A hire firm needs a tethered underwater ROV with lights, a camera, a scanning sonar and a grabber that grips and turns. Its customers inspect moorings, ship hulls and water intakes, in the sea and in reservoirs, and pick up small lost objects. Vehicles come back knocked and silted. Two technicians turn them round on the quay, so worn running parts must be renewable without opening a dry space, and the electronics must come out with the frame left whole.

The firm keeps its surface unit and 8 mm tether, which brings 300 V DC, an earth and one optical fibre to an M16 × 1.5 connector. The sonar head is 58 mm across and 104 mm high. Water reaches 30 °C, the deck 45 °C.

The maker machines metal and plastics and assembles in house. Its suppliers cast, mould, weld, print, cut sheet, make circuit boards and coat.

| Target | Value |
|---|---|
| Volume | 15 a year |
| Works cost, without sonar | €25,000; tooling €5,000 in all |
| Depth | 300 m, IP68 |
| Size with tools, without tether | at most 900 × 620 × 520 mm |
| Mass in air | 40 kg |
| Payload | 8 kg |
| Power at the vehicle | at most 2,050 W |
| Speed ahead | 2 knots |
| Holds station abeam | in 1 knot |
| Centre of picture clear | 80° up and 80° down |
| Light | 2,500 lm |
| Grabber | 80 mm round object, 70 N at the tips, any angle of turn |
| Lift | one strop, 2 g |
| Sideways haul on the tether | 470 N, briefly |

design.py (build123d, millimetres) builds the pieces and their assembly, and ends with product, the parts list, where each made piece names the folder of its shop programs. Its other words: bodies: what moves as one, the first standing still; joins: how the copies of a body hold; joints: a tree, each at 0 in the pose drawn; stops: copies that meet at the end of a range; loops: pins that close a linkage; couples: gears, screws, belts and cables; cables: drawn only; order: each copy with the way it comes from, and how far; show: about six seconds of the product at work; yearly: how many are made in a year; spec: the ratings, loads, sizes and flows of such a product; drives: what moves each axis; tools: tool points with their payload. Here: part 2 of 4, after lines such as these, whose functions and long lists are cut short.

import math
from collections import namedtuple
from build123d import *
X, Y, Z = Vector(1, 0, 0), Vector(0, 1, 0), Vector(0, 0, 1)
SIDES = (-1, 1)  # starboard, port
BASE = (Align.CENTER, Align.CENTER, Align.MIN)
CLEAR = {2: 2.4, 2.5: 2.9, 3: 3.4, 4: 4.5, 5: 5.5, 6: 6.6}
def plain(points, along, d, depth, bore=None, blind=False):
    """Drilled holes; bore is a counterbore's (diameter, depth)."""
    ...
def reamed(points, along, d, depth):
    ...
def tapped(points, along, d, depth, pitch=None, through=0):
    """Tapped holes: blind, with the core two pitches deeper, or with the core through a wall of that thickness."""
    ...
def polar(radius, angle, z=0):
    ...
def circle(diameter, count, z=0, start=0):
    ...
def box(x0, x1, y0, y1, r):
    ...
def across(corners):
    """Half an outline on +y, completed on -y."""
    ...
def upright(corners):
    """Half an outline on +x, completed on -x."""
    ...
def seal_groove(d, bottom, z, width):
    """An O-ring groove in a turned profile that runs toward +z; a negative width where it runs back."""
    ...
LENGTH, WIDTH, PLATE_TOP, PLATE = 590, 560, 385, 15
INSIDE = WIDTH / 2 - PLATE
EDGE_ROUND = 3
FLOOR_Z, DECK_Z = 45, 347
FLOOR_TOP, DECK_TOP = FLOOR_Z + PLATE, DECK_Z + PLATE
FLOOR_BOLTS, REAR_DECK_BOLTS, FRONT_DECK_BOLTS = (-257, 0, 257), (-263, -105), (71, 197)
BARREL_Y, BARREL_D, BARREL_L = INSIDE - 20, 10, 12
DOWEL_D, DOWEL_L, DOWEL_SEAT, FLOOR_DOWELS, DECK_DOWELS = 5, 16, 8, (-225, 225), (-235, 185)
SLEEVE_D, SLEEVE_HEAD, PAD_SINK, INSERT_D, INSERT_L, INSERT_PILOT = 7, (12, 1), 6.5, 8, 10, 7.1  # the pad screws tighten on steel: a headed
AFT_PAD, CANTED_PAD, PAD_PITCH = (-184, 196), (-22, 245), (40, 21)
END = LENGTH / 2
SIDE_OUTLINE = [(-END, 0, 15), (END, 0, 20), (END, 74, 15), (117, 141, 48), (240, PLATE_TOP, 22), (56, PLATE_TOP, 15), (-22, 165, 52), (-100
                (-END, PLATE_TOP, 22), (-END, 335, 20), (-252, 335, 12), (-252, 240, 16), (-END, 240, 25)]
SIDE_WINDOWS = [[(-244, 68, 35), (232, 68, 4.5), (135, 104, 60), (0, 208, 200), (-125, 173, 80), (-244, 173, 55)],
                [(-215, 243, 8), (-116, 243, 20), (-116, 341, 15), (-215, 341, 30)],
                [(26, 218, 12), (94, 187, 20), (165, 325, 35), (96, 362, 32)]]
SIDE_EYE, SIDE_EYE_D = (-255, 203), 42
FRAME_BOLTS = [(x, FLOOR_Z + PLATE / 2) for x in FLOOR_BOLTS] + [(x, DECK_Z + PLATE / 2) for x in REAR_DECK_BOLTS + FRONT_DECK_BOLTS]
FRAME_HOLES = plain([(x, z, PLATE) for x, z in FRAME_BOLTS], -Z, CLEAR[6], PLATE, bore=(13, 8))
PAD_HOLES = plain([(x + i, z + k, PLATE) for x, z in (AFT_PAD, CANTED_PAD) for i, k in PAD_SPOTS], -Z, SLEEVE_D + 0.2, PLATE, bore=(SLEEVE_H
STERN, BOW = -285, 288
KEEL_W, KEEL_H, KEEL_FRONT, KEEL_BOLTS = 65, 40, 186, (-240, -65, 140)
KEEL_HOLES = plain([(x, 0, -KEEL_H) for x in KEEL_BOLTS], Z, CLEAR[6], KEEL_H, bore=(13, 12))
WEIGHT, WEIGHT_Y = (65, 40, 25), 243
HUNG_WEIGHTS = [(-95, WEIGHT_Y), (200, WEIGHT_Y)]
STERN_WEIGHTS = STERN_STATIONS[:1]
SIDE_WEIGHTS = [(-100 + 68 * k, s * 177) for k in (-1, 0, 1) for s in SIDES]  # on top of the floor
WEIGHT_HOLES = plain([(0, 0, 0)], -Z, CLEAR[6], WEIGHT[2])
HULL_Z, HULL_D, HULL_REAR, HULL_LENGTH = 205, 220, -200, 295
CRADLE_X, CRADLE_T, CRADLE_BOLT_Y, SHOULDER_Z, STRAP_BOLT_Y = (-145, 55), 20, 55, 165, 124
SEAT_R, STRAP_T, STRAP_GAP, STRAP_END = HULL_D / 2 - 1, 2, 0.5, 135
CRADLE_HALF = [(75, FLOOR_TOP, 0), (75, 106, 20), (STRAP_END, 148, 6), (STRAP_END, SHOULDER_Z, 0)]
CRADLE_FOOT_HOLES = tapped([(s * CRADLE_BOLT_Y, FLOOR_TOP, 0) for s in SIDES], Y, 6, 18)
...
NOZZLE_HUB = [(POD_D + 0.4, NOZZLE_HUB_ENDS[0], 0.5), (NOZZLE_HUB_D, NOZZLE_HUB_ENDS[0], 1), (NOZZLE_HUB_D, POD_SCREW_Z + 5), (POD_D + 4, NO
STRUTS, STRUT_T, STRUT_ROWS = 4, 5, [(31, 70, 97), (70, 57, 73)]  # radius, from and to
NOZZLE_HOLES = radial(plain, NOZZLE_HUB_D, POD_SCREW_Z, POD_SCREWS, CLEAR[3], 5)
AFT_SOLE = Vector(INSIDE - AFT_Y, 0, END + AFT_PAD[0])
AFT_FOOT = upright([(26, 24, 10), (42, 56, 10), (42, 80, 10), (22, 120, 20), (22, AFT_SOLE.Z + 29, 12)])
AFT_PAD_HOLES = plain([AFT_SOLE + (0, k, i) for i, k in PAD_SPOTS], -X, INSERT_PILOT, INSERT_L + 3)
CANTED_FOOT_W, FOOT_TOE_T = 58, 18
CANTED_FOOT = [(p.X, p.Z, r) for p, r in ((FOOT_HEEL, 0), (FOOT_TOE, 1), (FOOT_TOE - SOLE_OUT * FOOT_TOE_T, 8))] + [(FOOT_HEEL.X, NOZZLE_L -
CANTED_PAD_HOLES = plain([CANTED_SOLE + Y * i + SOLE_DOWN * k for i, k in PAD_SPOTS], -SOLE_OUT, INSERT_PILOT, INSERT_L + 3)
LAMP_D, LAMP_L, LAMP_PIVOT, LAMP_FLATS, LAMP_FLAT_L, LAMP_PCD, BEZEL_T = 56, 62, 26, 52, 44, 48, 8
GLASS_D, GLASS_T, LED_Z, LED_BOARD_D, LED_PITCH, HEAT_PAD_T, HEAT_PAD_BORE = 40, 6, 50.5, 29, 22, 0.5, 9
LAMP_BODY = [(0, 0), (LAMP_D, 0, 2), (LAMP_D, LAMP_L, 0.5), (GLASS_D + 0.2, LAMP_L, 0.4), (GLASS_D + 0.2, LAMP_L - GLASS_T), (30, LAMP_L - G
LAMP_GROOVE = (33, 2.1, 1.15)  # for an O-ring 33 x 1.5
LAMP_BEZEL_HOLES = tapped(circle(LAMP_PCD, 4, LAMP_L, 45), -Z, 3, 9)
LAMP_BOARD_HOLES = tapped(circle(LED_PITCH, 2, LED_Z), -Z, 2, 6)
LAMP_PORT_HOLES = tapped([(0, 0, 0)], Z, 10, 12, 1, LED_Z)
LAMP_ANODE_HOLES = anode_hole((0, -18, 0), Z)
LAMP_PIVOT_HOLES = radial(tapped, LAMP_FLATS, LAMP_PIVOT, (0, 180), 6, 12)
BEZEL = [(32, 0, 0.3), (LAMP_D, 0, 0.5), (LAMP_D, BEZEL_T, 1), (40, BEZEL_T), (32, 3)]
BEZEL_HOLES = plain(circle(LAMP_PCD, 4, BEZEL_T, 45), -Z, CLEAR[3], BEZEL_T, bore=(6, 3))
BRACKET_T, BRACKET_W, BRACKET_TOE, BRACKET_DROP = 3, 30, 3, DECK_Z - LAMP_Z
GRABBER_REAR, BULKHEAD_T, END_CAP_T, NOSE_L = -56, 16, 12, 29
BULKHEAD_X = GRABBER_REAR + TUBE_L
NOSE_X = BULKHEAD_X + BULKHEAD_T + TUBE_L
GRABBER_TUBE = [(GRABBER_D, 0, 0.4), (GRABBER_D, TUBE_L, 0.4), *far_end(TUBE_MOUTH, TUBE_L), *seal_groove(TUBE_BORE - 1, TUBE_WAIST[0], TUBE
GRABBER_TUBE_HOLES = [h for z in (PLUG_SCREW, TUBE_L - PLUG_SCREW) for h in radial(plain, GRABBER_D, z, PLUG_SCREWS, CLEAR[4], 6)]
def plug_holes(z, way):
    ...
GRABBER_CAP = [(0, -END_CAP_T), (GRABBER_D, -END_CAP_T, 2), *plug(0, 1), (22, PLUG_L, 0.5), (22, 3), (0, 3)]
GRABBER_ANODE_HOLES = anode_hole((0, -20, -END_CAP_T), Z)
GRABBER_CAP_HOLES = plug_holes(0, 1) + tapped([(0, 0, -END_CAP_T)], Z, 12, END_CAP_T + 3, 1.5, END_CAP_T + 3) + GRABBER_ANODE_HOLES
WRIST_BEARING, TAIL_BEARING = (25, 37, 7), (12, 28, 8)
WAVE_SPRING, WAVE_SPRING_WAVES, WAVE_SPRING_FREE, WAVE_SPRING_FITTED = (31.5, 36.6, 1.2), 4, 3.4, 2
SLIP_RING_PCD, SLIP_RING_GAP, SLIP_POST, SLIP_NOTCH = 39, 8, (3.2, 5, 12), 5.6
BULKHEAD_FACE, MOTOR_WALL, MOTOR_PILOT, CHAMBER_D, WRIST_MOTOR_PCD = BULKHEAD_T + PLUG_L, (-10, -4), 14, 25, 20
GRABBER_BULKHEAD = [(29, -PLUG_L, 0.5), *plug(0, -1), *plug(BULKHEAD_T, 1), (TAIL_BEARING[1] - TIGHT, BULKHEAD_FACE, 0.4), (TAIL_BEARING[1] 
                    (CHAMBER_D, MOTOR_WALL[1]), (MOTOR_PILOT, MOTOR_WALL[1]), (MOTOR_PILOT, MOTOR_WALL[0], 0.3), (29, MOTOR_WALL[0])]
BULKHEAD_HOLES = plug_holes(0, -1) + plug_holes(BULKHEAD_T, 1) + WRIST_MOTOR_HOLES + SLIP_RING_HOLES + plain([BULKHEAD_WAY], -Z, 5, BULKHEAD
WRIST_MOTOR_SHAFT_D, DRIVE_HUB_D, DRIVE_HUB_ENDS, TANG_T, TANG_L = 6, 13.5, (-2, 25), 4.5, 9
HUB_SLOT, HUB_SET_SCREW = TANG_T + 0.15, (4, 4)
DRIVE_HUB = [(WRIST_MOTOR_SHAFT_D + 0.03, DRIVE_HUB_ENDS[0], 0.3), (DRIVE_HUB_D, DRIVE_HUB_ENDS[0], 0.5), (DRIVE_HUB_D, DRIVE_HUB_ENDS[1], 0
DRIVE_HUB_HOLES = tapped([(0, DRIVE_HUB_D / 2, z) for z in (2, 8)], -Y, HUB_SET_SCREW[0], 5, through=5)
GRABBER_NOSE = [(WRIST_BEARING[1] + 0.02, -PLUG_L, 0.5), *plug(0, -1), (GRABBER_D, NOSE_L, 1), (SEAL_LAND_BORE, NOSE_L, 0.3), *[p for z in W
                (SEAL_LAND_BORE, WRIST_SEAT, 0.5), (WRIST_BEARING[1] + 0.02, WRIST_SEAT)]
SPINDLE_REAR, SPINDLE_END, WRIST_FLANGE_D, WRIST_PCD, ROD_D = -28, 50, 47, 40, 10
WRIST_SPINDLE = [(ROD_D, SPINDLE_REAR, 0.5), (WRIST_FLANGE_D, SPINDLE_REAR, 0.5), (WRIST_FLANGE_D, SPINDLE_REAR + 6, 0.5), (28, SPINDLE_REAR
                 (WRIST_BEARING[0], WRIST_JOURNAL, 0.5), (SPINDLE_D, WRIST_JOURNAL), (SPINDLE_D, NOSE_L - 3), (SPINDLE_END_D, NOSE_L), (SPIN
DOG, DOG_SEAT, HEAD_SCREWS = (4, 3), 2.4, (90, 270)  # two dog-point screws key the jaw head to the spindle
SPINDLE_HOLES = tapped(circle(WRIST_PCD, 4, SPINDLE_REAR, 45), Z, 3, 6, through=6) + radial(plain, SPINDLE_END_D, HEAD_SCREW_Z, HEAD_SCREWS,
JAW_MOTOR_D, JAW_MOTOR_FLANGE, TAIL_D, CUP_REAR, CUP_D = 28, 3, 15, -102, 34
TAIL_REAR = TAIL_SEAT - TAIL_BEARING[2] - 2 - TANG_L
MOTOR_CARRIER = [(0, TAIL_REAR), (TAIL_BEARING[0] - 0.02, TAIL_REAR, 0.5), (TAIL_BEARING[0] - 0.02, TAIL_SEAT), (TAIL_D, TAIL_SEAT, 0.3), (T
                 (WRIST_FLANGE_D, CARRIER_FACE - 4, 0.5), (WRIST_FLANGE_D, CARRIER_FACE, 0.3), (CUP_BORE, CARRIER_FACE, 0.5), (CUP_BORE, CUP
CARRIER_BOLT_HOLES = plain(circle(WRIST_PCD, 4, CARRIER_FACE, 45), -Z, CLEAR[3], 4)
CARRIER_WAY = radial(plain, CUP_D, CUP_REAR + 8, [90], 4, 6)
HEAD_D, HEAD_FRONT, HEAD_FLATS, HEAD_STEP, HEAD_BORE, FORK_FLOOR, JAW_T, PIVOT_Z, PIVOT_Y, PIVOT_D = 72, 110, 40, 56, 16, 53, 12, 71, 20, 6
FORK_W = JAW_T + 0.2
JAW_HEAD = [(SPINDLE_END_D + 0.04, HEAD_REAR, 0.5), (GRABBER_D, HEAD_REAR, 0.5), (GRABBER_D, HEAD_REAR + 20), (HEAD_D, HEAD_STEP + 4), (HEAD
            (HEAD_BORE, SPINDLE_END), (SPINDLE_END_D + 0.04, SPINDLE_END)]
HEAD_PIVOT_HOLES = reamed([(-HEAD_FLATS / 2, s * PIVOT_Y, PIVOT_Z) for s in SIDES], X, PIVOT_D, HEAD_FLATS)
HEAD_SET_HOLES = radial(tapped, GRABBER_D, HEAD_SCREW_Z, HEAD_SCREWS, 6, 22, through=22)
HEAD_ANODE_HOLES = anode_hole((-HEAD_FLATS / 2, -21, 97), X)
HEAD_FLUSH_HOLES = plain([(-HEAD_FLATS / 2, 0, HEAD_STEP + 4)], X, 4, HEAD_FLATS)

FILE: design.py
# The rod is stainless, and slides on a guide ring and on its bronze nut, which stays dry behind the seal. The nut is locked on the rod's stud with 4 N m, five times the lead screw's torque.
STROKE, PIN_D, TONGUE_T, NUT_ENDS, ROD_SEAL_Z, TONGUE_REAR = 10, 5, 4, (-21, 10), 23, 50
ROD_SHANK, ROD_STUD, STUD_RELIEF, GUIDE_RING, GUIDE_Z = ROD_D - 0.2, (6, 9), (4.6, 2), (8, ROD_D, 4), 35
PIN_Z, ROD_REAR = PIVOT_Z - STROKE / 2, NUT_ENDS[1] - ROD_STUD[1]
PUSH_ROD = [(0, ROD_REAR), (ROD_STUD[0], ROD_REAR, 0.7), *seal_groove(ROD_STUD[0], STUD_RELIEF[0], NUT_ENDS[1] - STUD_RELIEF[1] / 2, STUD_RELIEF[1]), (ROD_SHANK, NUT_ENDS[1], 0.5),
            *seal_groove(ROD_SHANK, 7.6, ROD_SEAL_Z, 2.1), *seal_groove(ROD_SHANK, GUIDE_RING[0], GUIDE_Z, GUIDE_RING[2] + 0.2), (ROD_SHANK, PIN_Z + 6.5, 1), (0, PIN_Z + 6.5)]
ROD_HOLES = reamed([(-TONGUE_T / 2, 0, PIN_Z)], X, PIN_D, TONGUE_T)
# With the jaws wide open the drive pin stands before a tapped hole in each of the fork's cheeks, and a drift sends it out.
# In use a set screw plugs each hole: it is turned in to the pin, and back a quarter turn.
FORK_CHEEK, PIN_PLUG, PIN_PLUG_GAP = (HEAD_FLATS - FORK_W) / 2, (8, 12), 0.2
PIN_WAY_HOLES = [h for s in SIDES for h in tapped([(s * HEAD_FLATS / 2, 0, PIN_Z + STROKE)], X * -s, PIN_PLUG[0], FORK_CHEEK, 1.25, FORK_CHEEK)]
ROD_NUT, NUT_L = [(0, NUT_ENDS[0]), (ROD_D - 0.05, NUT_ENDS[0], 0.8), (ROD_D - 0.05, NUT_ENDS[1], 0.3), (0, NUT_ENDS[1])], NUT_ENDS[1] - NUT_ENDS[0]
ROD_NUT_HOLES = tapped([(0, 0, NUT_ENDS[0])], Z, ROD_STUD[0], NUT_L, through=NUT_L)
JAW_SWING = 2 * math.degrees(math.atan(STROKE / 2 / PIVOT_Y))
# Jaws, about their pivots: x forward, y away from the other jaw. Wide open, the innermost teeth pass a round of 90 and close ahead of its middle.
JAW_L, TEETH, TOOTH = 124, 3, (14, 4)
JAW_RELIEF = [(28, -12, 0), (0, -7.5, 7), (-30, 2, 0), (-30, -42, 0), (28, -42, 0)]  # where the jaw is thinned to its arm, beside the other's
JAW_TEETH = [p for k in range(TEETH) for p in ((JAW_L - 4 - TOOTH[0] * k, 0.2 - PIVOT_Y, 0.5), (JAW_L - 4 - TOOTH[0] * (k + 0.5), TOOTH[1] - PIVOT_Y, 4))][:-1]
JAW_HEEL = [(*tuple(Vector(FORK_FLOOR - PIVOT_Z, y).rotate(Axis.Z, -JAW_SWING))[:2], 1) for y in (4, 9)]  # lands on the fork's floor when the jaw is wide open
JAW_ROOT = [(78, -8, 20), (50, -8, 12), (42, -16, 3), (30, -8, 8), (17, -8, 3), (7, -33, 10), (-17, -28.5, 7), *JAW_HEEL, (10, 9, 12)]
UPPER_JAW = JAW_ROOT + [(26, 9, 12), (41, 33, 4), (52, 28, 6), (72, 2, 30), (JAW_L, -13, 3)] + JAW_TEETH
LOWER_JAW = JAW_ROOT + [(30, 9, 30), (60, 4, 30), (JAW_L - 8, 0, 6), (JAW_L, -13, 3)] + JAW_TEETH
JAW_PIN = Vector(-STROKE / 2, -PIVOT_Y)
SLOT_WAY = JAW_PIN.normalized()
# Only plastics bear on the aluminium jaws: a bush at each pivot, and a die block on each end of the drive pin, which spreads the stalled motor's 720 N over the slot's flank.
DIE_BLOCK, JAW_BUSH_D = (9, 7.85, 3.8), 8
DIE_BLOCK_OUTLINE, DIE_BLOCK_HOLES = box(-DIE_BLOCK[0] / 2, DIE_BLOCK[0] / 2, -DIE_BLOCK[1] / 2, DIE_BLOCK[1] / 2, 0.5), reamed([(0, 0, DIE_BLOCK[2])], -Z, PIN_D + 0.1, DIE_BLOCK[2])
JAW_SLOT, SLOT_PLANE = box(13.5, 27.2, -4, 4, 2), Plane((0, 0, 0), x_dir=SLOT_WAY, z_dir=Z)  # closed at both ends, so that both flanks share the load
JAW_PIVOT_HOLES, HORN_HOLES = reamed([(0, 0, 0)], Z, JAW_BUSH_D, JAW_T), plain([(44, 25, 0)], Z, 5, JAW_T)


# ---------------------------------------------------------------- sketches and features that many pieces share
def outline(corners, plane=Plane.XY):
    """A face from corners, each rounded by its radius."""
    points, runs = [Vector(x, y) for x, y, _ in corners], []
    for k, p in enumerate(points):
        a, b, r = (points[k - 1] - p).normalized(), (points[(k + 1) % len(points)] - p).normalized(), corners[k][2]
        half = math.radians(a.get_angle(b)) / 2
        runs.append((p + a * r / math.tan(half), p + (a + b).normalized() * (r / math.sin(half) - r), p + b * r / math.tan(half)) if r else (p, p, p))
    edges = []
    for k, run in enumerate(runs):
        edges.append(Edge.make_line(runs[k - 1][2], run[0]))
        if corners[k][2]:
            edges.append(Edge.make_three_point_arc(*run))
    return plane * Face(Wire(edges))


def half_section(profile):
    """(radius, z) of a turned profile, with its chamfers."""
    points, out = [Vector(p[0] / 2, p[1]) for p in profile], []
    for k, p in enumerate(points):
        size = profile[k][2] if len(profile[k]) > 2 else 0
        out += [p + (q - p).normalized() * size for q in (points[k - 1], points[(k + 1) % len(points)])] if size else [p]
    return [(p.X, p.Y) for p in out]


def turned(profile):
    return outline([(r, z, 0) for r, z in half_section(profile)], Plane.XZ)


def ring(bore, d, z0, z1):
    return turned([(bore, z0), (d, z0), (d, z1), (bore, z1)])


def drill(holes):
    """Cuts holes into the part that is being built; a blind one ends in the drill's point."""
    tools = []
    for h in holes:
        core = h.d - h.pitch
        steps = [(h.bore[0], 0), h.bore, (h.d, h.bore[1])] if h.bore else [(h.d, 0)]
        steps += [(h.d, h.depth)] + [(core, h.depth), (core, h.core)] * (h.core > h.depth)
        tool = Solid.revolve(turned([(0, 0), *steps, (0, h.core + 0.3 * core * h.blind)]), 360, Axis.Z)
        tools.append(Plane(h.at, z_dir=h.along) * tool)
    add(tools, mode=Mode.SUBTRACT)


def turned_piece(profile, holes=()):
    with BuildPart() as part:
        revolve(turned(profile), Axis.Z)
        if holes:
            drill(holes)
    return part.part


def flats(width, z0, z1):
    """Two flats across x, from z0 to z1."""
    with Locations([(s * width, 0, z0) for s in SIDES]):
        Box(width, 100, z1 - z0, align=BASE, mode=Mode.SUBTRACT)


def gear_outline(teeth):
    """Involute teeth of 20 degrees, the first on +x."""
    pitch = MODULE * teeth / 2
    base, tip, root = pitch * math.cos(math.radians(20)), pitch + MODULE, pitch - 1.25 * MODULE

    def involute(r):
        angle = math.acos(min(base / r, 1))
        return math.tan(angle) - angle

    def flank(r, k, side):
        return polar(r, 360 * k / teeth + side * math.degrees((math.pi * MODULE / 2 - BACKLASH) / (2 * pitch) + involute(pitch) - involute(r)))

    edges = []
    for k in range(teeth):
        edges += [Edge.make_three_point_arc(*(flank(r, k, -1) for r in (root, pitch, tip))), Edge.make_line(flank(tip, k, -1), flank(tip, k, 1)),
                  Edge.make_three_point_arc(*(flank(r, k, 1) for r in (tip, pitch, root))), Edge.make_line(flank(root, k, 1), flank(root, k + 1, -1))]
    return Face(Wire(edges))


# ---------------------------------------------------------------- frame pieces
def make_starboard_plate():
    with BuildPart() as part:
        extrude(outline(SIDE_OUTLINE), PLATE, dir=Z)
        extrude([outline(w) for w in SIDE_WINDOWS], PLATE, dir=Z, mode=Mode.SUBTRACT)
        with Locations(SIDE_EYE):
            Cylinder(SIDE_EYE_D / 2, PLATE, align=BASE, mode=Mode.SUBTRACT)
        levels = part.edges().group_by(Axis.Z)
        fillet(levels[0] + levels[-1], EDGE_ROUND)
        drill(FRAME_HOLES + PAD_HOLES + DOWEL_HOLES)
    return part.part


def make_port_plate():
    with BuildPart() as part:
        add(make_starboard_plate())
        mirror(about=Plane.YZ, mode=Mode.REPLACE)
    return part.part


def make_floor():
    with BuildPart() as part:
        extrude(outline(FLOOR_OUTLINE), PLATE, dir=Z)
        extrude([outline(w) for w in FLOOR_WINDOWS], PLATE, dir=Z, mode=Mode.SUBTRACT)
        drill(FLOOR_HOLES)
        drill(FLOOR_EDGE_HOLES)
    return part.part


def make_rear_deck():
    with BuildPart() as part:
        extrude(outline(REAR_DECK_OUTLINE), PLATE, dir=Z)
        extrude([outline(w) for w in REAR_DECK_WINDOWS], PLATE, dir=Z, mode=Mode.SUBTRACT)
        with Locations([(SCALLOP_AT[0], s * SCALLOP_AT[1]) for s in SIDES]):
            Cylinder(SCALLOP_R, PLATE, align=BASE, mode=Mode.SUBTRACT)
        drill(REAR_DECK_HOLES)
        drill(edge_holes(REAR_DECK_BOLTS))
    return part.part


def make_front_deck():
    with BuildPart() as part:
        extrude(outline(FRONT_DECK_OUTLINE), PLATE, dir=Z)
        extrude([outline(w) for w in HAND_SLOTS], PLATE, dir=Z, mode=Mode.SUBTRACT)
        drill(FRONT_DECK_HOLES)
        drill(edge_holes(FRONT_DECK_BOLTS))
    return part.part


def make_keel():
    with BuildPart() as part:
        extrude(outline(box(STERN, KEEL_FRONT, -KEEL_W / 2, KEEL_W / 2, 0)), KEEL_H, dir=-Z)
        drill(KEEL_HOLES)
    return part.part


def make_trim_weight():
    with BuildPart() as part:
        Box(*WEIGHT, align=(Align.CENTER, Align.CENTER, Align.MAX))
        drill(WEIGHT_HOLES)
    return part.part


def make_hull_cradle():
    with BuildPart() as part:
        extrude(outline(upright(CRADLE_HALF)), CRADLE_T / 2, both=True)
        with Locations((0, HULL_Z)):
            Cylinder(SEAT_R, CRADLE_T, mode=Mode.SUBTRACT)
        drill(CRADLE_FOOT_HOLES + CRADLE_STRAP_HOLES)
    return part.part


def make_hull_strap():
    """About the hull's axis. Its feet stand off the cradle, so that the screws draw it tight."""
    foot = SHOULDER_Z + STRAP_GAP - HULL_Z
    leg = [(SEAT_R, 0, 0), (SEAT_R, foot, 2 * STRAP_T), (STRAP_END, foot, 0), (STRAP_END, foot + STRAP_T, 0), (SEAT_R + STRAP_T, foot + STRAP_T, STRAP_T), (SEAT_R + STRAP_T, 0, 0)]
    with BuildPart() as part:
        revolve(ring(2 * SEAT_R, 2 * (SEAT_R + STRAP_T), -CRADLE_T / 2, CRADLE_T / 2), Axis.Z, 180)
        extrude([outline([(s * x, y, r) for x, y, r in leg]) for s in SIDES], CRADLE_T / 2, both=True)
        drill(plain([(s * STRAP_BOLT_Y, foot, 0) for s in SIDES], Y, CLEAR[6], STRAP_T))
    return part.part


def make_load_beam():
    """A web on edge, from x = 0, its top at z = 0, deepest where it sits in the spine; a tab at each end lies on a side plate."""
    web = across([(0, INSIDE, TAB_START), (TAB_START + 1, INSIDE, 0), (TAB_START + 1, TAB_Y, 0), (STEEL_T, TAB_Y, BEAM_BEND)])
    with BuildPart() as part:
        extrude(outline(web), BEAM_H, dir=-Z)
        extrude(outline(upright([*BEAM_BELLY, (WIDTH / 2, -BEAM_END_H, 0), (WIDTH / 2, TAB_TOP, 0)]), Plane.YZ), BEAM_REACH, both=True, mode=Mode.INTERSECT)
        for s in SIDES:
            extrude(outline(TAB_OUTLINE, Plane.XZ.offset(-s * TAB_Y)), STEEL_T, dir=Y * s)
            drill(plain([(BEAM_REACH, s * TAB_Y, PLATE / 2)], Y * s, CLEAR[6], STEEL_T))
        with Locations((0, 0, -BEAM_H)):
            Box(3 * STEEL_T, HALVING, BEAM_H, mode=Mode.SUBTRACT)
    return part.part


def make_lift_spine():
    with BuildPart() as part:
        extrude(outline(SPINE_OUTLINE), STEEL_T, dir=Z)
        with Locations([(x - s * STEEL_T / 2, 0) for x, s in zip(BEAM_X, SIDES)]):
            Box(HALVING, BEAM_H, STEEL_T, align=BASE, mode=Mode.SUBTRACT)
        with Locations((TOW_X, 0)):
            Box(TOW_PLATE[0] + 0.4, 2 * STEEL_T, STEEL_T, align=BASE, mode=Mode.SUBTRACT)
        drill(plain([LIFT_EYE], Z, LIFT_EYE_D, STEEL_T) + plain([TETHER_EYE], Z, TETHER_EYE_D, STEEL_T))
    return part.part


def make_tow_plate():
    with BuildPart() as part:
        extrude(outline(TOW_OUTLINE), STEEL_T, dir=Z)
        drill(TOW_HOLES)
    return part.part


def buoyancy_block(profile, width, holes):
    with BuildPart() as part:
        extrude(outline(profile, Plane.XZ), width / 2, both=True)
        flanks = part.faces().filter_by(Axis.Y)
        fillet([e for f in flanks for e in f.edges() if e.center().Z > 1], FLOAT_ROUND)
        drill(holes)
    return part.part


def make_front_float():
    return buoyancy_block(FRONT_FLOAT, FRONT_FLOAT_W, FRONT_FLOAT_HOLES)


def make_centre_float():
    block = buoyancy_block(CENTRE_FLOAT, CENTRE_FLOAT_W, CENTRE_FLOAT_HOLES + BEACON_WELL)
    with BuildPart() as part:
        add(block)
        extrude(outline(STROP_WELL), FLOAT_H, dir=Z, mode=Mode.SUBTRACT)
        with Locations(SCOOPS):
            Cylinder(SCOOP_R, SCOOP_L, align=(Align.CENTER, Align.CENTER, Align.MAX), mode=Mode.SUBTRACT)
    return part.part


def make_rear_float():
    return buoyancy_block(REAR_FLOAT, REAR_FLOAT_W, REAR_FLOAT_HOLES)


def make_sonar_bracket():
    with BuildPart() as part:
        extrude(outline(SONAR_PLATE), SONAR_PLATE_T, dir=Z)
        drill(plain(SONAR_BOLTS, Z, CLEAR[5], SONAR_PLATE_T) + plain(SONAR_SCREWS, Z, CLEAR[4], SONAR_PLATE_T))
    return part.part


# ---------------------------------------------------------------- hull pieces
def face_groove(groove, z):
    bore, width, depth = groove
    revolve(ring(bore, bore + 2 * width, z - depth, z), Axis.Z, mode=Mode.SUBTRACT)


def make_hull_tube():
    return turned_piece(HULL_TUBE, HULL_TUBE_HOLES)


def make_rear_cap():
    return turned_piece(REAR_CAP, CAP_BOLT_HOLES + CAP_JACK_HOLES + CAP_PORT_HOLES + CAP_ANODE_HOLES + CAP_BRIDGE_HOLES + EARTH_HOLES)


def make_nose_cone():
    with BuildPart() as part:
        revolve(turned(NOSE_CONE), Axis.Z)
        face_groove(DOME_GROOVE, DOME_SEAT)
        drill(NOSE_BOLT_HOLES + NOSE_JACK_HOLES + NOSE_RING_HOLES)
    return part.part


def make_dome_ring():
    return turned_piece(DOME_RING, DOME_RING_HOLES)


TRAY_HALF = [(TRAY_REAR, TRAY_W / 2, 3), (TRAY_L - 14, TRAY_W / 2, 5), (TRAY_L - 14, UPSTAND_W / 2, 3)]
UPSTAND_WAY = (0, 20)


def make_tray():
    """Its top at z = 0. It lies on the heat bridge and the runners; the upstand carries the camera."""
    t = TRAY_T
    upstand = [(TRAY_L, UPSTAND_H, 0), (TRAY_L, -t, 2 * t), (TRAY_L - 3 * t, -t, 0), (TRAY_L - 3 * t, 0, 0), (TRAY_L - t, 0, t), (TRAY_L - t, UPSTAND_H, 0)]
    with BuildPart() as part:
        extrude(outline(across(TRAY_HALF + [(TRAY_L - 2 * t, UPSTAND_W / 2, 0)])), t, dir=-Z)
        extrude(outline(upstand, Plane.XZ), UPSTAND_W / 2, both=True)
        drill([h for p, d in TRAY_HOLES for h in plain([p], -Z, d, t)])
        drill(plain([(TRAY_L, y, z) for y, z in UPSTAND_BOLTS], -X, CLEAR[3], t) + plain([(TRAY_L, *UPSTAND_WAY)], -X, WIRE_WAY_D, t))
    return part.part


def make_heat_bridge():
    """A thick shelf under the tray, with a foot on the rear cap."""
    with BuildPart() as part:
        extrude(outline(BRIDGE_OUTLINE, Plane.XZ), BRIDGE_W / 2, both=True)
        drill(BRIDGE_HOLES + BRIDGE_TRAY_HOLES + BRIDGE_FOOT_HOLES)
    return part.part


def make_tray_runner():
    with BuildPart() as part:
        extrude(outline(RUNNER_OUTLINE), RUNNER_T / 2, both=True)
        drill(RUNNER_HOLES)
    return part.part


def circuit_board(size, pitch):
    with BuildPart() as part:
        Box(*size, BOARD_T, align=BASE)
        drill(plain(corners_of((0, 0), pitch), Z, 3.2, BOARD_T))
    return part.part


def make_power_board():
    return circuit_board(POWER_BOARD, POWER_PITCH)


def make_control_board():
    return circuit_board(CONTROL_BOARD, CONTROL_PITCH)

def make_pillow_block():
    with BuildPart() as part:
        extrude(outline(BLOCK_OUTLINE), BLOCK_T, dir=Z)
        Cylinder((TILT_BEARING[1] - TIGHT) / 2, TILT_BEARING[2], align=BASE, mode=Mode.SUBTRACT)
        with BuildSketch():
            with BuildLine(mode=Mode.PRIVATE):
                sweep_of_pin = CenterArc((0, 0), STOP_R, 180 - STOP_SWEEP, 2 * STOP_SWEEP)
            SlotArc(sweep_of_pin, STOP_SLOT[0])
        extrude(amount=STOP_SLOT[1], dir=Z, mode=Mode.SUBTRACT)
        drill(BLOCK_HOLES + BLOCK_MOTOR_HOLES + BLOCK_FOOT_HOLES)
    return part.part


def make_camera_cradle():
    with BuildPart() as part:
        extrude(outline(CAMERA_CRADLE), CAMERA_CRADLE_H / 2, both=True)
        drill(CAMERA_CRADLE_HOLES)
    return part.part


def make_tilt_shaft():
    with BuildPart() as part:
        revolve(turned(TILT_SHAFT), Axis.Z)
        with Locations((TILT_SHAFT_D / 2 - SHAFT_FLAT, 0, GEAR_Y + GEAR_W)):
            Box(2, TILT_SHAFT_D, GEAR_HUB[1], align=(Align.MIN, Align.CENTER, Align.MIN), mode=Mode.SUBTRACT)
    return part.part


def spur_gear(blank, teeth):
    with BuildPart() as part:
        revolve(turned(blank), Axis.Z)
        extrude(gear_outline(teeth), GEAR_HUB[1], dir=Z, mode=Mode.INTERSECT)
        drill(GEAR_SET_HOLES)
    return part.part


def make_tilt_gear():
    return spur_gear(TILT_GEAR, GEAR_TEETH)


def make_tilt_pinion():
    return spur_gear(TILT_PINION, PINION_TEETH)


# ---------------------------------------------------------------- thruster pieces
def make_thruster_housing():
    with BuildPart() as part:
        revolve(turned(THRUSTER_HOUSING), Axis.Z)
        flats(POD_FLATS, POD_FLAT_Z, POD_NOSE)
        face_groove(LID_GROOVE, POD_NOSE)
        drill(POD_LID_HOLES + POD_WAY_HOLES + POD_SIDE_HOLES)
    return part.part


def make_thruster_lid():
    return turned_piece(POD_LID, LID_HOLES)


def make_thruster_bumper():
    with BuildPart() as part:
        Cylinder(BUMPER_D / 2, BUMPER_T, align=BASE)
    return part.part


def make_barrier_can():
    return turned_piece(BARRIER_CAN, CAN_HOLES)


def make_bearing_plate():
    return turned_piece(BEARING_PLATE)


def make_motor_shaft():
    return turned_piece(MOTOR_SHAFT)


def make_propeller_bush():
    width, depth = BUSH_GROOVE
    with BuildPart() as part:
        revolve(turned(PROPELLER_BUSH), Axis.Z)
        with Locations((0, 0, BUSH_FLANGE - depth)):
            Box(2 * BUSH_FLANGE_D, width, depth, align=BASE, mode=Mode.SUBTRACT)
            Box(width, 2 * BUSH_FLANGE_D, depth, align=BASE, mode=Mode.SUBTRACT)
    return part.part


def make_steady_bush():
    with BuildPart() as part:
        revolve(turned(STEADY_BUSH), Axis.Z)
        with Locations(STEADY_FLUTES):
            Cylinder(FLUTE_D / 2, STEADY_L, align=BASE, mode=Mode.SUBTRACT)
    return part.part


def blade_section(radius, chord, thickness):
    angle = math.degrees(math.atan(PROPELLER_PITCH / (2 * math.pi * radius)))
    plane = Plane((radius, 0, BLADE_Z), x_dir=Y, z_dir=X).rotated((angle, 0, 0))
    return outline(box(-chord / 2, chord / 2, -thickness / 2, thickness / 2, 0.45 * thickness), plane)


def make_right_propeller():
    with BuildPart() as blade:
        loft([blade_section(*row) for row in BLADE_ROWS])
        Cylinder(PROPELLER_D / 2, 2 * BLADE_Z, align=BASE, mode=Mode.INTERSECT)
        revolve(ring(0, 40, HUB_FLOOR - 2, 2 * BLADE_Z), Axis.Z, mode=Mode.SUBTRACT)
    with BuildPart() as part:
        revolve(outline(PROPELLER_HUB, Plane.XZ), Axis.Z)
        with PolarLocations(0, BLADES, 45):
            add(blade.part)
        drill(HUB_FLUSH_HOLES)
    return part.part


def make_left_propeller():
    with BuildPart() as part:
        add(make_right_propeller())
        mirror(about=Plane.XZ, mode=Mode.REPLACE)
    return part.part


def strut_section(radius, z0, z1):
    return outline(box(-STRUT_T / 2, STRUT_T / 2, z0, z1, 0.45 * STRUT_T), Plane.YZ.offset(radius))


def nozzle(foot, pad_holes):
    """Duct, hub and struts, with a foot on +x, in line with a strut."""
    with BuildPart() as strut:
        loft([strut_section(*row) for row in STRUT_ROWS])
    with BuildPart() as part:
        revolve(outline(NOZZLE_FOIL, Plane.XZ), Axis.Z)
        revolve(turned(NOZZLE_HUB), Axis.Z)
        with PolarLocations(0, STRUTS):
            add(strut.part)
        add(foot)
        drill(NOZZLE_HOLES + pad_holes)
    return part.part


def make_aft_nozzle():
    with BuildPart() as foot:
        extrude(outline(AFT_FOOT, Plane.YZ), AFT_SOLE.X, dir=X)
        Cylinder(NOZZLE_MOUTH_R, POD_NOSE, align=BASE, mode=Mode.SUBTRACT)
    return nozzle(foot.part, AFT_PAD_HOLES)


def make_canted_nozzle():
    with BuildPart() as foot:
        extrude(outline(CANTED_FOOT, Plane.XZ), CANTED_FOOT_W / 2, both=True)
    return nozzle(foot.part, CANTED_PAD_HOLES)


# ---------------------------------------------------------------- lamp pieces
def make_lamp_body():
    with BuildPart() as part:
        revolve(turned(LAMP_BODY), Axis.Z)
        flats(LAMP_FLATS, 0, LAMP_FLAT_L)
        face_groove(LAMP_GROOVE, LAMP_L - GLASS_T)
        drill(LAMP_BEZEL_HOLES + LAMP_BOARD_HOLES + LAMP_PORT_HOLES + LAMP_ANODE_HOLES + LAMP_PIVOT_HOLES)
    return part.part


def make_lamp_bezel():
    return turned_piece(BEZEL, BEZEL_HOLES)


def make_led_board():
    with BuildPart() as part:
        Cylinder(LED_BOARD_D / 2, BOARD_T, align=BASE)
        drill(plain(circle(LED_PITCH, 2), Z, 2.2, BOARD_T))
    return part.part


def make_thermal_pad():
    with BuildPart() as part:
        revolve(ring(HEAT_PAD_BORE, LED_BOARD_D, 0, HEAT_PAD_T), Axis.Z)
        drill(plain(circle(LED_PITCH, 2), Z, CLEAR[2], HEAT_PAD_T))
    return part.part


def make_lamp_bracket():
    """An angle under the deck, its top at z = 0; a lamp hangs between two."""
    t, inner = BRACKET_T, LAMP_FLATS / 2
    angle = [(inner + t, -BRACKET_DROP, 0), (inner + t, 0, 2 * t), (BRACKET_TOE, 0, 0), (BRACKET_TOE, -t, 0), (inner, -t, t), (inner, -BRACKET_DROP, 0)]
    with BuildPart() as part:
        extrude(outline(angle, Plane.YZ), BRACKET_W / 2, both=True)
        with Locations((0, inner + t / 2, -BRACKET_DROP)):
            Cylinder(BRACKET_W / 2, t, rotation=(90, 0, 0))
        drill(plain([(0, inner, -BRACKET_DROP)], Y, CLEAR[6], t) + plain([(0, BRACKET_BOLT)], -Z, CLEAR[5], t))
    return part.part


# ---------------------------------------------------------------- grabber pieces
def make_grabber_clamp():
    with BuildPart() as part:
        extrude(outline(CLAMP_OUTLINE), CLAMP_T / 2, both=True)
        Cylinder(GRABBER_D / 2, CLAMP_T, mode=Mode.SUBTRACT)
        Box(SLIT, CLAMP_LUG[1], CLAMP_T, align=(Align.CENTER, Align.MIN, Align.CENTER), mode=Mode.SUBTRACT)
        drill(CLAMP_FOOT_HOLES + CLAMP_HOLES)
    return part.part


def make_grabber_tube():
    return turned_piece(GRABBER_TUBE, GRABBER_TUBE_HOLES)


def make_grabber_cap():
    return turned_piece(GRABBER_CAP, GRABBER_CAP_HOLES)


def make_grabber_bulkhead():
    return turned_piece(GRABBER_BULKHEAD, BULKHEAD_HOLES)


def make_grabber_nose():
    return turned_piece(GRABBER_NOSE, plug_holes(0, -1))


def make_wrist_spindle():
    return turned_piece(WRIST_SPINDLE, SPINDLE_HOLES)


def make_motor_carrier():
    with BuildPart() as part:
        revolve(turned(MOTOR_CARRIER), Axis.Z)
        with Locations([(s * (TANG_T + TAIL_D) / 2, 0, TAIL_REAR) for s in SIDES]):
            Box(TAIL_D, TAIL_D, TANG_L, align=BASE, mode=Mode.SUBTRACT)
        drill(CARRIER_BOLT_HOLES + CARRIER_WAY)
    return part.part


def make_drive_hub():
    with BuildPart() as part:
        revolve(turned(DRIVE_HUB), Axis.Z)
        with Locations((0, 0, DRIVE_HUB_ENDS[1] - TANG_L)):
            Box(HUB_SLOT, 2 * DRIVE_HUB_D, TANG_L, align=BASE, mode=Mode.SUBTRACT)
        drill(DRIVE_HUB_HOLES)
    return part.part


def make_jaw_head():
    with BuildPart() as part:
        revolve(turned(JAW_HEAD), Axis.Z)
        flats(HEAD_FLATS, HEAD_STEP, HEAD_FRONT)
        with Locations((0, 0, FORK_FLOOR)):
            Box(FORK_W, 2 * HEAD_D, HEAD_FRONT, align=BASE, mode=Mode.SUBTRACT)
        drill(HEAD_PIVOT_HOLES + HEAD_SET_HOLES + HEAD_ANODE_HOLES + HEAD_FLUSH_HOLES + PIN_WAY_HOLES)
    return part.part


def make_push_rod():
    with BuildPart() as part:
        revolve(turned(PUSH_ROD), Axis.Z)
        with Locations([(s * (TONGUE_T + ROD_D) / 2, 0, TONGUE_REAR) for s in SIDES]):
            Box(ROD_D, 2 * ROD_D, HEAD_FRONT, align=BASE, mode=Mode.SUBTRACT)
        drill(ROD_HOLES)
    return part.part


def make_rod_nut():
    return turned_piece(ROD_NUT, ROD_NUT_HOLES)


def make_die_block():
    with BuildPart() as part:
        extrude(outline(DIE_BLOCK_OUTLINE), DIE_BLOCK[2], dir=Z)
        drill(DIE_BLOCK_HOLES)
    return part.part


ARM_T = (JAW_T - TONGUE_T) / 2 - 0.3  # further off the tongue than the jaws can shift in the fork


def jaw(corners, holes):
    """A finger with a thin slotted arm, which lies beside the push rod's tongue."""
    with BuildPart() as part:
        extrude(outline(corners), JAW_T, dir=Z)
        extrude(outline(JAW_RELIEF, Plane.XY.offset(ARM_T)), JAW_T, dir=Z, mode=Mode.SUBTRACT)
        extrude(outline(JAW_SLOT, SLOT_PLANE), JAW_T, dir=Z, mode=Mode.SUBTRACT)
        drill(holes)
    return part.part


def make_upper_jaw():
    return jaw(UPPER_JAW, JAW_PIVOT_HOLES + HORN_HOLES)


def make_lower_jaw():
    return jaw(LOWER_JAW, JAW_PIVOT_HOLES)


# ---------------------------------------------------------------- bought parts, to catalogue sizes
CAP_HEAD = {2: (3.8, 1.5), 2.5: (4.5, 2), 3: (5.5, 2.5), 4: (7, 3), 5: (8.5, 4), 6: (10, 5)}
BUTTON_HEAD = {3: (5.7, 1.65, 2), 4: (7.6, 2.2, 2.5), 5: (9.5, 2.75, 3), 6: (10.5, 3.3, 4)}
LOCK_NUT = {5: (8, 4.7, 6.2), 6: (10, 5.2, 7)}
WASHER_M6, WASHER_M5 = (6.4, 12, 1.6), (5.3, 10, 1)
PORT_THREAD, TETHER_THREAD, PLUG_REACH, TETHER_REACH, ELBOW_THREAD, ELBOW_OUTLET, ELBOW_H, ELBOW_DROOP = 12, 16, 34, 44, 10, 15, 6.5, 25
EARTH_LUG, TOOTHED_WASHER, DOG_SCREW_L = (9, 0.8, 9), (4.3, 8, 0.5), 20  # the lug's reach, thickness and height
COIL_END, SONAR_SOCKET = 6, (14, 18)
# Three leak probes in parallel: one on the rear cap, and one at each end of the waist's floor, which is the hull's sump. These two lie below the bore that the tray slides in,
# and their lead has slack to be unplugged from its socket on the cap
LEAK_PROBE, CAP_PROBE_AT, SUMP_PROBES, PROBE_SOCKET, PROBE_SOCKET_AT = (10, 6), (0, -83), (HULL_WAIST[1] + 7, HULL_WAIST[2] - 7), (12, 8, 10), (45, -58)
SMALL_ANODE, MODULE_THREAD, PROPELLER_WASHER = (16, 8), 8, (4.3, 25, 1.2)


def hexagon(flats_across, z):
    return outline([(p.X, p.Y, 0) for p in circle(flats_across / math.cos(math.pi / 6), 6)], Plane.XY.offset(z))


def cap_screw(d, length):
    head, key = CAP_HEAD[d]
    with BuildPart() as part:
        revolve(turned([(0, -length), (d, -length, 0.12 * d), (d, 0), (head, 0), (head, d, 0.08 * d), (0, d)]), Axis.Z)
        extrude(hexagon(key, d), 0.55 * d, dir=-Z, mode=Mode.SUBTRACT)
    return part.part


def button_screw(d, length):
    head, high, key = BUTTON_HEAD[d]
    with BuildPart() as part:
        revolve(turned([(0, -length), (d, -length, 0.12 * d), (d, 0), (head, 0), (head, 0.15 * high), (0.8 * head, 0.65 * high), (0.5 * head, high), (0, high)]), Axis.Z)
        extrude(hexagon(key, high), 0.65 * high, dir=-Z, mode=Mode.SUBTRACT)
    return part.part


def set_screw(d, length):
    with BuildPart() as part:
        revolve(turned([(0, -length), (d, -length, 0.12 * d), (d, 0), (0, 0)]), Axis.Z)
        extrude(hexagon(d / 2, 0), 0.5 * d, dir=-Z, mode=Mode.SUBTRACT)
    return part.part


def make_dog_screw():
    """Set screw ISO 4028, M6 x 20."""
    shoulder = DOG[1] - DOG_SCREW_L
    with BuildPart() as part:
        revolve(turned([(0, -DOG_SCREW_L), (DOG[0], -DOG_SCREW_L, 0.3), (DOG[0], shoulder), (6, shoulder, 0.6), (6, 0), (0, 0)]), Axis.Z)
        extrude(hexagon(3, 0), 3, dir=-Z, mode=Mode.SUBTRACT)
    return part.part


def dowel(d, length):
    return turned_piece([(0, 0), (d, 0, 0.1 * d), (d, length, 0.1 * d), (0, length)])


def make_pad_sleeve():
    head, thick = SLEEVE_HEAD
    return turned_piece([(5.3, PAD_SINK - PLATE), (SLEEVE_D, PAD_SINK - PLATE), (SLEEVE_D, 0), (head, 0), (head, thick), (5.3, thick)])


def make_earth_lug():
    reach, t, height = EARTH_LUG
    with BuildPart() as part:
        with BuildSketch():
            Circle(4)
            Rectangle(reach, 4, align=(Align.MIN, Align.CENTER))
            Circle(2.15, mode=Mode.SUBTRACT)
        extrude(amount=t)
        with Locations((reach, 0)):
            Cylinder(2.1, height, align=BASE)
    return part.part


def lock_nut(d):
    key, high, total = LOCK_NUT[d]
    with BuildPart() as part:
        extrude(hexagon(key, 0), high, dir=Z)
        revolve(turned([(d, high), (0.94 * key, high), (0.8 * key, total), (d, total)]), Axis.Z)
        drill(plain([(0, 0, 0)], Z, d, total))
    return part.part


def sleeve(bore, d, z1, z0=0):
    with BuildPart() as part:
        revolve(ring(bore, d, z0, z1), Axis.Z)
    return part.part


def o_ring(bore, cord):
    with BuildPart() as part:
        Torus((bore + cord) / 2, cord / 2)
    return part.part


def ball_track(bore, d):
    return bore + 0.32 * (d - bore)


def inner_ring(bore, d, width):
    return sleeve(bore, ball_track(bore, d), width)


def outer_ring(bore, d, width):
    return sleeve(ball_track(bore, d) + 0.1, d, width)


def wrist_bearing_ring(plain_ring, ball_d, mode):
    bore, d, width = WRIST_BEARING
    with BuildPart() as part:
        add(plain_ring)
        with Locations((0, 0, width / 2)):
            Torus(ball_track(bore, d) / 2, ball_d / 2, mode=mode)
    return part.part


def make_barrel_nut():
    with BuildPart() as part:
        Cylinder(BARREL_D / 2, BARREL_L)
        drill(plain([(0, -BARREL_D / 2, 0)], Y, 6, BARREL_D))
        with Locations((0, 0, BARREL_L / 2)):
            Box(1.2, BARREL_D, 3, mode=Mode.SUBTRACT)
    return part.part


def make_dome():
    with BuildPart() as part:
        with Locations((0, 0, DOME_WALL)):
            Sphere(DOME_D / 2, arc_size1=0, align=BASE)
            Sphere(DOME_D / 2 - DOME_WALL, arc_size1=0, align=BASE, mode=Mode.SUBTRACT)
        revolve(ring(DOME_D - 2 * DOME_WALL, DOME_FLANGE, 0, DOME_WALL), Axis.Z)
    return part.part


def port_fitting(d, key, body, length):
    """A fitting for a tapped port: one diameter of thread below z = 0, a hexagon that holds the face seal, and a body or mated plug."""
    with BuildPart() as part:
        revolve(turned([(0, -d), (d, -d, 1), (d, 0), (0, 0)]), Axis.Z)
        extrude(hexagon(key, 0), 7, dir=Z)
        if length:
            revolve(turned([(0, 7), (body, 7), (body, 0.7 * length), (0.6 * body, length), (0, length)]), Axis.Z)
    return part.part


def make_elbow_connector():
    with BuildPart() as part:
        revolve(turned([(0, -ELBOW_THREAD), (10, -ELBOW_THREAD, 0.7), (10, 0), (16, 0), (16, 12, 1.5), (0, 12)]), Axis.Z)
        with Locations(Plane((0, 0, ELBOW_H), z_dir=X)):
            Cylinder(4, ELBOW_OUTLET, align=BASE)
    return part.part


def module(size, spots):
    """A potted module that stands on z = 0, tapped M3 in its base plate."""
    with BuildPart() as part:
        extrude(outline(box(-size[0] / 2, size[0] / 2, -size[1] / 2, size[1] / 2, 3)), size[2], dir=Z)
        chamfer(part.edges().group_by(Axis.Z)[-1], 1)
        drill(plain(spots, Z, 3, MODULE_THREAD))
    return part.part


def make_guide_ring():
    bore, d, width = GUIDE_RING
    with BuildPart() as part:
        revolve(ring(bore, d, -width / 2, width / 2), Axis.Z, 345)
    return part.part


def make_probe_socket():
    with BuildPart() as part:
        Box(*PROBE_SOCKET, align=BASE)
        chamfer(part.edges().group_by(Axis.Z)[-1], 1)
    return part.part


def make_grommet():
    with BuildPart() as part:
        revolve(turned([(6, -TRAY_T - 2), (9.5, -TRAY_T - 2), (11, -TRAY_T), (WIRE_WAY_D, -TRAY_T), (WIRE_WAY_D, 0), (13, 0), (13, 1.5, 0.7), (6, 1.5)]), Axis.Z)
    return part.part


def make_stator():
    with BuildPart() as part:
        revolve(ring(ROTOR_D + 1, POD_BORE - 0.05, *STACK), Axis.Z)
        with PolarLocations(20.5, 9):
            with Locations((0, 0, sum(STACK) / 2)):
                Box(7, 10, STACK[1] - STACK[0] + 2 * COIL_END)
    return part.part


def gearmotor(d, length, boss, shaft, spots, screw):
    """A gearmotor's case behind z = 0, with its pilot and tapped face."""
    with BuildPart() as part:
        revolve(turned([(0, -length), (d - 2, -length, 0.5), (d - 2, -0.85 * length), (d - 0.6, -0.85 * length), (d - 0.6, -0.4 * length), (d, -0.4 * length), (d, 0), (boss[0], 0), boss, (0, boss[1])]), Axis.Z)
        drill(plain(spots, -Z, screw, 2.5 * screw) + plain([(0, 0, boss[1])], -Z, shaft + 0.06, boss[1] + 6))
    return part.part


def output_shaft(d, length, flat_from):
    with BuildPart() as part:
        revolve(turned([(0, -5.9), (d, -5.9), (d, length, 0.3), (0, length)]), Axis.Z)
        with Locations((d / 2 - SHAFT_FLAT, 0, flat_from)):
            Box(2, d, length, align=(Align.MIN, Align.CENTER, Align.MIN), mode=Mode.SUBTRACT)
    return part.part


JAW_MOTOR_L, LEAD_SCREW_L, TILT_MOTOR_L, WRIST_MOTOR_L, SLIP_RING_L, SLIP_COLLAR = 60, 27, 36, 78, 26, 6

def make_jaw_motor():
    with BuildPart() as part:
        revolve(turned([(0, -JAW_MOTOR_L), (JAW_MOTOR_D, -JAW_MOTOR_L, 1), (JAW_MOTOR_D, -JAW_MOTOR_FLANGE), (WRIST_FLANGE_D, -JAW_MOTOR_FLANGE), (WRIST_FLANGE_D, 0), (ROD_D - 0.05, 0), (ROD_D - 0.05, 2), (6.1, 2), (6.1, -6), (0, -6)]), Axis.Z)
        drill(plain(circle(WRIST_PCD, 4, 0, 45), -Z, CLEAR[3], JAW_MOTOR_FLANGE))
    return part.part


def make_slip_ring():
    with BuildPart() as part:
        revolve(turned([(TAIL_D + 8, 0), (45, 0), (45, 2), (32, 2), (32, SLIP_RING_L, 1), (TAIL_D + 8, SLIP_RING_L)]), Axis.Z)
        with BuildSketch():
            with PolarLocations(SLIP_RING_PCD / 2 + SLIP_NOTCH / 2, 2):
                SlotCenterToCenter(SLIP_NOTCH, SLIP_NOTCH)
        extrude(amount=2, mode=Mode.SUBTRACT)
    return part.part


def make_wave_spring():
    bore, d, thickness = WAVE_SPRING
    rise = WAVE_SPRING_FITTED + 0.2 - thickness
    with BuildPart() as wave:
        loft([Rot(0, 0, a / WAVE_SPRING_WAVES) * Pos(0, 0, rise * math.sin(math.radians(a / 2)) ** 2) * ring(bore, d, 0, thickness) for a in range(0, 361, 30)])
    with BuildPart() as part:
        with PolarLocations(0, WAVE_SPRING_WAVES):
            add(wave.part)
    return part.part


def make_slip_ring_rotor():
    with BuildPart() as part:
        revolve(ring(TAIL_D + 0.05, TAIL_D + 7.9, -SLIP_COLLAR, SLIP_RING_L + 3), Axis.Z)
        drill(plain([(0, 0, -SLIP_COLLAR / 2)], Y, 3, TAIL_D))
    return part.part


def make_camera():
    """Along x, about the tilt axis."""
    with BuildPart() as part:
        extrude(outline(box(-CAMERA_W / 2, CAMERA_W / 2, -CAMERA_W / 2, CAMERA_W / 2, 2), Plane.YZ.offset(CAMERA_BACK)), 24, dir=X)
        chamfer(part.edges().group_by(Axis.X)[0], 1.8)
        with Locations(Plane.YZ.offset(CRADLE_BACK)):
            Cylinder(3.5, CAMERA_BACK - CRADLE_BACK, align=BASE)
        with Locations(Plane.YZ.offset(10)):
            Cylinder(8, 14, align=BASE)
        with Locations(Plane.YZ.offset(24)):
            Cylinder(10, 8, align=BASE)
        drill(plain([(CAMERA_BACK, 0, h.at.Z) for h in CAMERA_HOLES], X, 2, 5))
    return part.part


def make_sonar():
    with BuildPart() as part:
        revolve(outline([(0, 0, 0), (SONAR_D / 2 - 1, 0, 1), (SONAR_D / 2 - 1, 42, 0), (SONAR_D / 2, 44, 0), (SONAR_D / 2, SONAR_H, 12), (0, SONAR_H, 0)], Plane.XZ), Axis.Z)
        with Locations(Plane((0, 0, SONAR_SOCKET[1]), z_dir=-Y)):
            Cylinder(6, SONAR_D / 2 + SONAR_SOCKET[0], align=BASE)
        drill(plain(SONAR_SCREWS, Z, 4, 10))
    return part.part


def make_beacon():
    with BuildPart() as part:
        revolve(outline([(0, 0, 0), (BEACON_D / 2, 0, 1), (BEACON_D / 2, BEACON_H, 9), (0, BEACON_H, 0)], Plane.XZ), Axis.Z)
        drill(plain([(0, 0, 0)], Z, 6, 13))
    return part.part


def make_pivot_screw():
    """Shoulder screw ISO 7379, 6 x 40, M5."""
    with BuildPart() as part:
        revolve(turned([(0, -HEAD_FLATS - 9.5), (5, -HEAD_FLATS - 9.5, 0.6), (5, -HEAD_FLATS), (PIVOT_D - 0.04, -HEAD_FLATS), (PIVOT_D - 0.04, 0), (10, 0), (10, 4.5, 0.5), (0, 4.5)]), Axis.Z)
        extrude(hexagon(3, 4.5), 2.5, dir=-Z, mode=Mode.SUBTRACT)
    return part.part


# ---------------------------------------------------------------- places
def at(point, up=Z, right=None):
    return Plane(Vector(point), x_dir=right, z_dir=up).location


def forward(x, y, z):
    """A piece's z points forward, its x to port and its y up."""
    return at((x, y, z), X, Y)


def seats(holes, place, rise=0):
    """Where the screws of these holes bear: in the counterbore, or so far above the mouth."""
    return [place * at(h.at + h.along * ((h.bore[1] if h.bore else 0) - rise), -h.along) for h in holes]


def exits(holes, place, beyond=0):
    """Where nuts and washers stand at the holes' far ends."""
    return [place * at(h.at + h.along * (h.depth + beyond), h.along) for h in holes]


def spot(place, x=0, y=0, z=0):
    return (place * Pos(x, y, z)).position


def way(place, direction):
    return spot(place, *direction) - place.position


STARBOARD, PORT = at((0, -INSIDE, 0), -Y, X), at((0, INSIDE, 0), Y, -X)
FLOOR, DECK = Pos(0, 0, FLOOR_Z), Pos(0, 0, DECK_Z)
WEIGHTS_UNDER = [Pos(x, y, FLOOR_Z) for x, y in HUNG_WEIGHTS]
WEIGHTS_ON_TOP = [at((x, y, FLOOR_TOP + WEIGHT[2]), Z, along) for spots, along in ((STERN_WEIGHTS, Y), (SIDE_WEIGHTS, X)) for x, y in spots]
WEIGHT_WASHERS_UP, WEIGHT_WASHERS_DOWN = [Pos(x, y, FLOOR_TOP) for x, y in HUNG_WEIGHTS], [at((x, y, FLOOR_Z), -Z) for x, y in STERN_WEIGHTS + SIDE_WEIGHTS]
CRADLES = [forward(x, 0, 0) for x in CRADLE_X]
HULL, NOSE = forward(HULL_REAR, 0, HULL_Z), forward(HULL_FRONT, 0, HULL_Z)
DOME = NOSE * Pos(0, 0, DOME_SEAT)
TRAY = Pos(HULL_REAR, 0, HULL_Z + TRAY_Y)
BOARD_Z = STANDOFF_L - TRAY_T
CAMERA = Pos(CAMERA_X, 0, HULL_Z)
TILT_SIDES = [CAMERA * at((0, 0, 0), Y * s, X) for s in SIDES]
BLOCKS = [p * Pos(0, 0, BLOCK_Y) for p in TILT_SIDES]
TILT_MOTOR = BLOCKS[1] * Pos(-GEAR_CENTRES, 0)
PINION_TURN = Rot(0, 0, 180 - 180 / PINION_TEETH)
GEAR, PINION = TILT_SIDES[1] * Pos(0, 0, GEAR_Y), TILT_SIDES[1] * Pos(-GEAR_CENTRES, 0, GEAR_Y) * PINION_TURN
AFT_NOZZLES = [at((-END, s * AFT_Y, AFT_PAD[1]), X, Y * s) for s in SIDES]
CANTED_NOZZLES = [at((CANTED_PAD[0], s * CANTED_RIM[0], CANTED_RIM[1]), -Z, Y * s) * Rot(0, -CANT, 0) for s in SIDES]
NOZZLES = AFT_NOZZLES + CANTED_NOZZLES
THRUSTERS = [p * Rot(0, 0, turn) for p, turn in zip(NOZZLES, (-90, 90, 90, -90))]  # the connectors point up and aft, each in line with a strut
THRUSTER_NAMES = ["starboard aft", "port aft", "starboard canted", "port canted"]
RIGHT_HANDED, LEFT_HANDED, CANTED = (0, 3), (1, 2), (2, 3)
POD_PLUGS = [t * at(POD_PORT_HOLES[0].at, X, Y) for t in THRUSTERS]
LIDS = [t * Pos(0, 0, POD_NOSE) for t in THRUSTERS]
LAMPS = [forward(LAMP_PIVOT_X - LAMP_PIVOT, s * LAMP_Y, LAMP_Z) for s in SIDES]
LAMP_PLUGS = [p * Rot(0, 0, s * ELBOW_DROOP) * at((0, 0, 0), -Z, X * -s) for p, s in zip(LAMPS, SIDES)]
SONAR = Pos(*SONAR_AT, DECK_Z - SONAR_PLATE_T)
CLAMPS = [forward(x, GRABBER_Y, GRABBER_Z) for x in CLAMP_X]
GRABBER_END, BULKHEAD, WRIST = (forward(x, GRABBER_Y, GRABBER_Z) for x in (GRABBER_REAR, BULKHEAD_X, NOSE_X))
GRABBER_TUBES = [GRABBER_END, BULKHEAD * Pos(0, 0, BULKHEAD_T)]
WRIST_MOTOR = BULKHEAD * Pos(0, 0, MOTOR_WALL[0])
SLIP_RING = BULKHEAD * Pos(0, 0, BULKHEAD_FACE + SLIP_RING_GAP)
JAW_MOTOR = WRIST * Pos(0, 0, SPINDLE_REAR)
JAWS = [WRIST * at((s * JAW_T / 2, s * PIVOT_Y, PIVOT_Z), X * -s, Z) for s in (1, -1)]
JAW_NAMES = ("upper jaw", "lower jaw")
UNDER_TRAY = Rot(180, 0, 0)
HULL_SCREW_SEATS = seats(CAP_BOLT_HOLES, HULL) + exits(NOSE_BOLT_HOLES, NOSE)
INSERTS = [p for n in AFT_NOZZLES for p in seats(AFT_PAD_HOLES, n)] + [p for n in CANTED_NOZZLES for p in seats(CANTED_PAD_HOLES, n)]
# Every aluminium housing that the plastic frame parts from the hull has an anode of its own
SMALL_ANODES = [p for holes, places in ((POD_ANODE_HOLES, THRUSTERS), (LAMP_ANODE_HOLES, LAMPS), (GRABBER_ANODE_HOLES, [GRABBER_END]), (HEAD_ANODE_HOLES, [WRIST])) for place in places for p in seats(holes, place)]
EARTH = seats(EARTH_HOLES, HULL)[0]
PROBES = [HULL * Pos(CAP_PROBE_AT)] + [HULL * at((0, -math.sqrt(HULL_WAIST[0] ** 2 - LEAK_PROBE[0] ** 2) / 2, z), Y) for z in SUMP_PROBES]
UNDER_FLOOR = {name: [at((x, y, FLOOR_Z), -Z) for x, y in spots] for name, spots in (("cradle", CRADLE_BOLTS), ("clamp", CLAMP_BOLTS))}
FLOAT_BOLTS = FRONT_FLOAT_BOLTS + REAR_FLOAT_BOLTS
FLOAT_SEAT_Z = DECK_TOP + FLOAT_H - FLOAT_SEAT
BARRELS = [(x, s * BARREL_Y, z) for x, z in FRAME_BOLTS for s in SIDES]
SIDE_SEATS = {name: [at((h.at.X, s * (WIDTH / 2 - h.bore[1]), h.at.Y), Y * s) for s in SIDES for h in holes] for name, holes in (("frame", FRAME_HOLES), ("pad", PAD_HOLES))}

if __name__ == "__main__":
    def copies(piece, places):
        return [place * piece for place in places]

    def each(places, *moves):
        return [place * move for place in places for move in moves]

    def z_at(*levels):
        return [Pos(0, 0, z) for z in levels]

    def both_ends(holes, places):
        return [p for place in places for p in seats(holes, place)], [p for place in places for p in exits(holes, place)]

    on_washer, on_small_washer = z_at(WASHER_M6[2], WASHER_M5[2])
    clamp_heads, clamp_nuts = both_ends(CLAMP_HOLES, CLAMPS)
    on_shafts = each(THRUSTERS, *z_at(REAR_BEARING_Z, NOSE_BEARING_Z))
    assembly = Compound(children=[
        FLOOR * make_floor(),  # Floor-1
        STARBOARD * make_starboard_plate(),  # Starboard plate-1
        PORT * make_port_plate(),  # Port plate-1
        *copies(dowel(DOWEL_D, DOWEL_L), [at((x, s * (INSIDE + DOWEL_SEAT), z), Y * -s) for s in SIDES for x, z in DOWELS]),  # Frame dowel
        DECK * make_rear_deck(),  # Rear deck-1
        DECK * make_front_deck(),  # Front deck-1
        *copies(make_barrel_nut(), [Pos(p) for p in BARRELS]),  # Barrel nut
        *copies(sleeve(*WASHER_M6), SIDE_SEATS["frame"]),  # Frame washer
        *copies(cap_screw(6, 35), each(SIDE_SEATS["frame"], on_washer)),  # Frame screw
        FLOOR * make_keel(),  # Keel-1
        *copies(cap_screw(6, 55), seats(KEEL_HOLES, FLOOR, WASHER_M6[2])),  # Keel bolt
        *copies(sleeve(*WASHER_M6), seats(KEEL_HOLES, FLOOR) + exits(KEEL_HOLES, FLOOR, PLATE)),  # Keel washer
        *copies(lock_nut(6), exits(KEEL_HOLES, FLOOR, PLATE + WASHER_M6[2])),  # Keel nut
        *copies(make_trim_weight(), WEIGHTS_UNDER + WEIGHTS_ON_TOP),  # Trim weight
        *copies(sleeve(*WASHER_M6), WEIGHT_WASHERS_UP + WEIGHT_WASHERS_DOWN),  # Weight washer
        *copies(cap_screw(6, 50), each(WEIGHT_WASHERS_UP, on_washer) + WEIGHTS_ON_TOP),  # Weight screw
        *copies(lock_nut(6), [p for w in WEIGHTS_UNDER for p in exits(WEIGHT_HOLES, w)] + each(WEIGHT_WASHERS_DOWN, on_washer)),  # Weight nut
        *copies(make_hull_cradle(), CRADLES),  # Hull cradle
        *copies(sleeve(*WASHER_M6), UNDER_FLOOR["cradle"] + UNDER_FLOOR["clamp"]),  # Floor washer
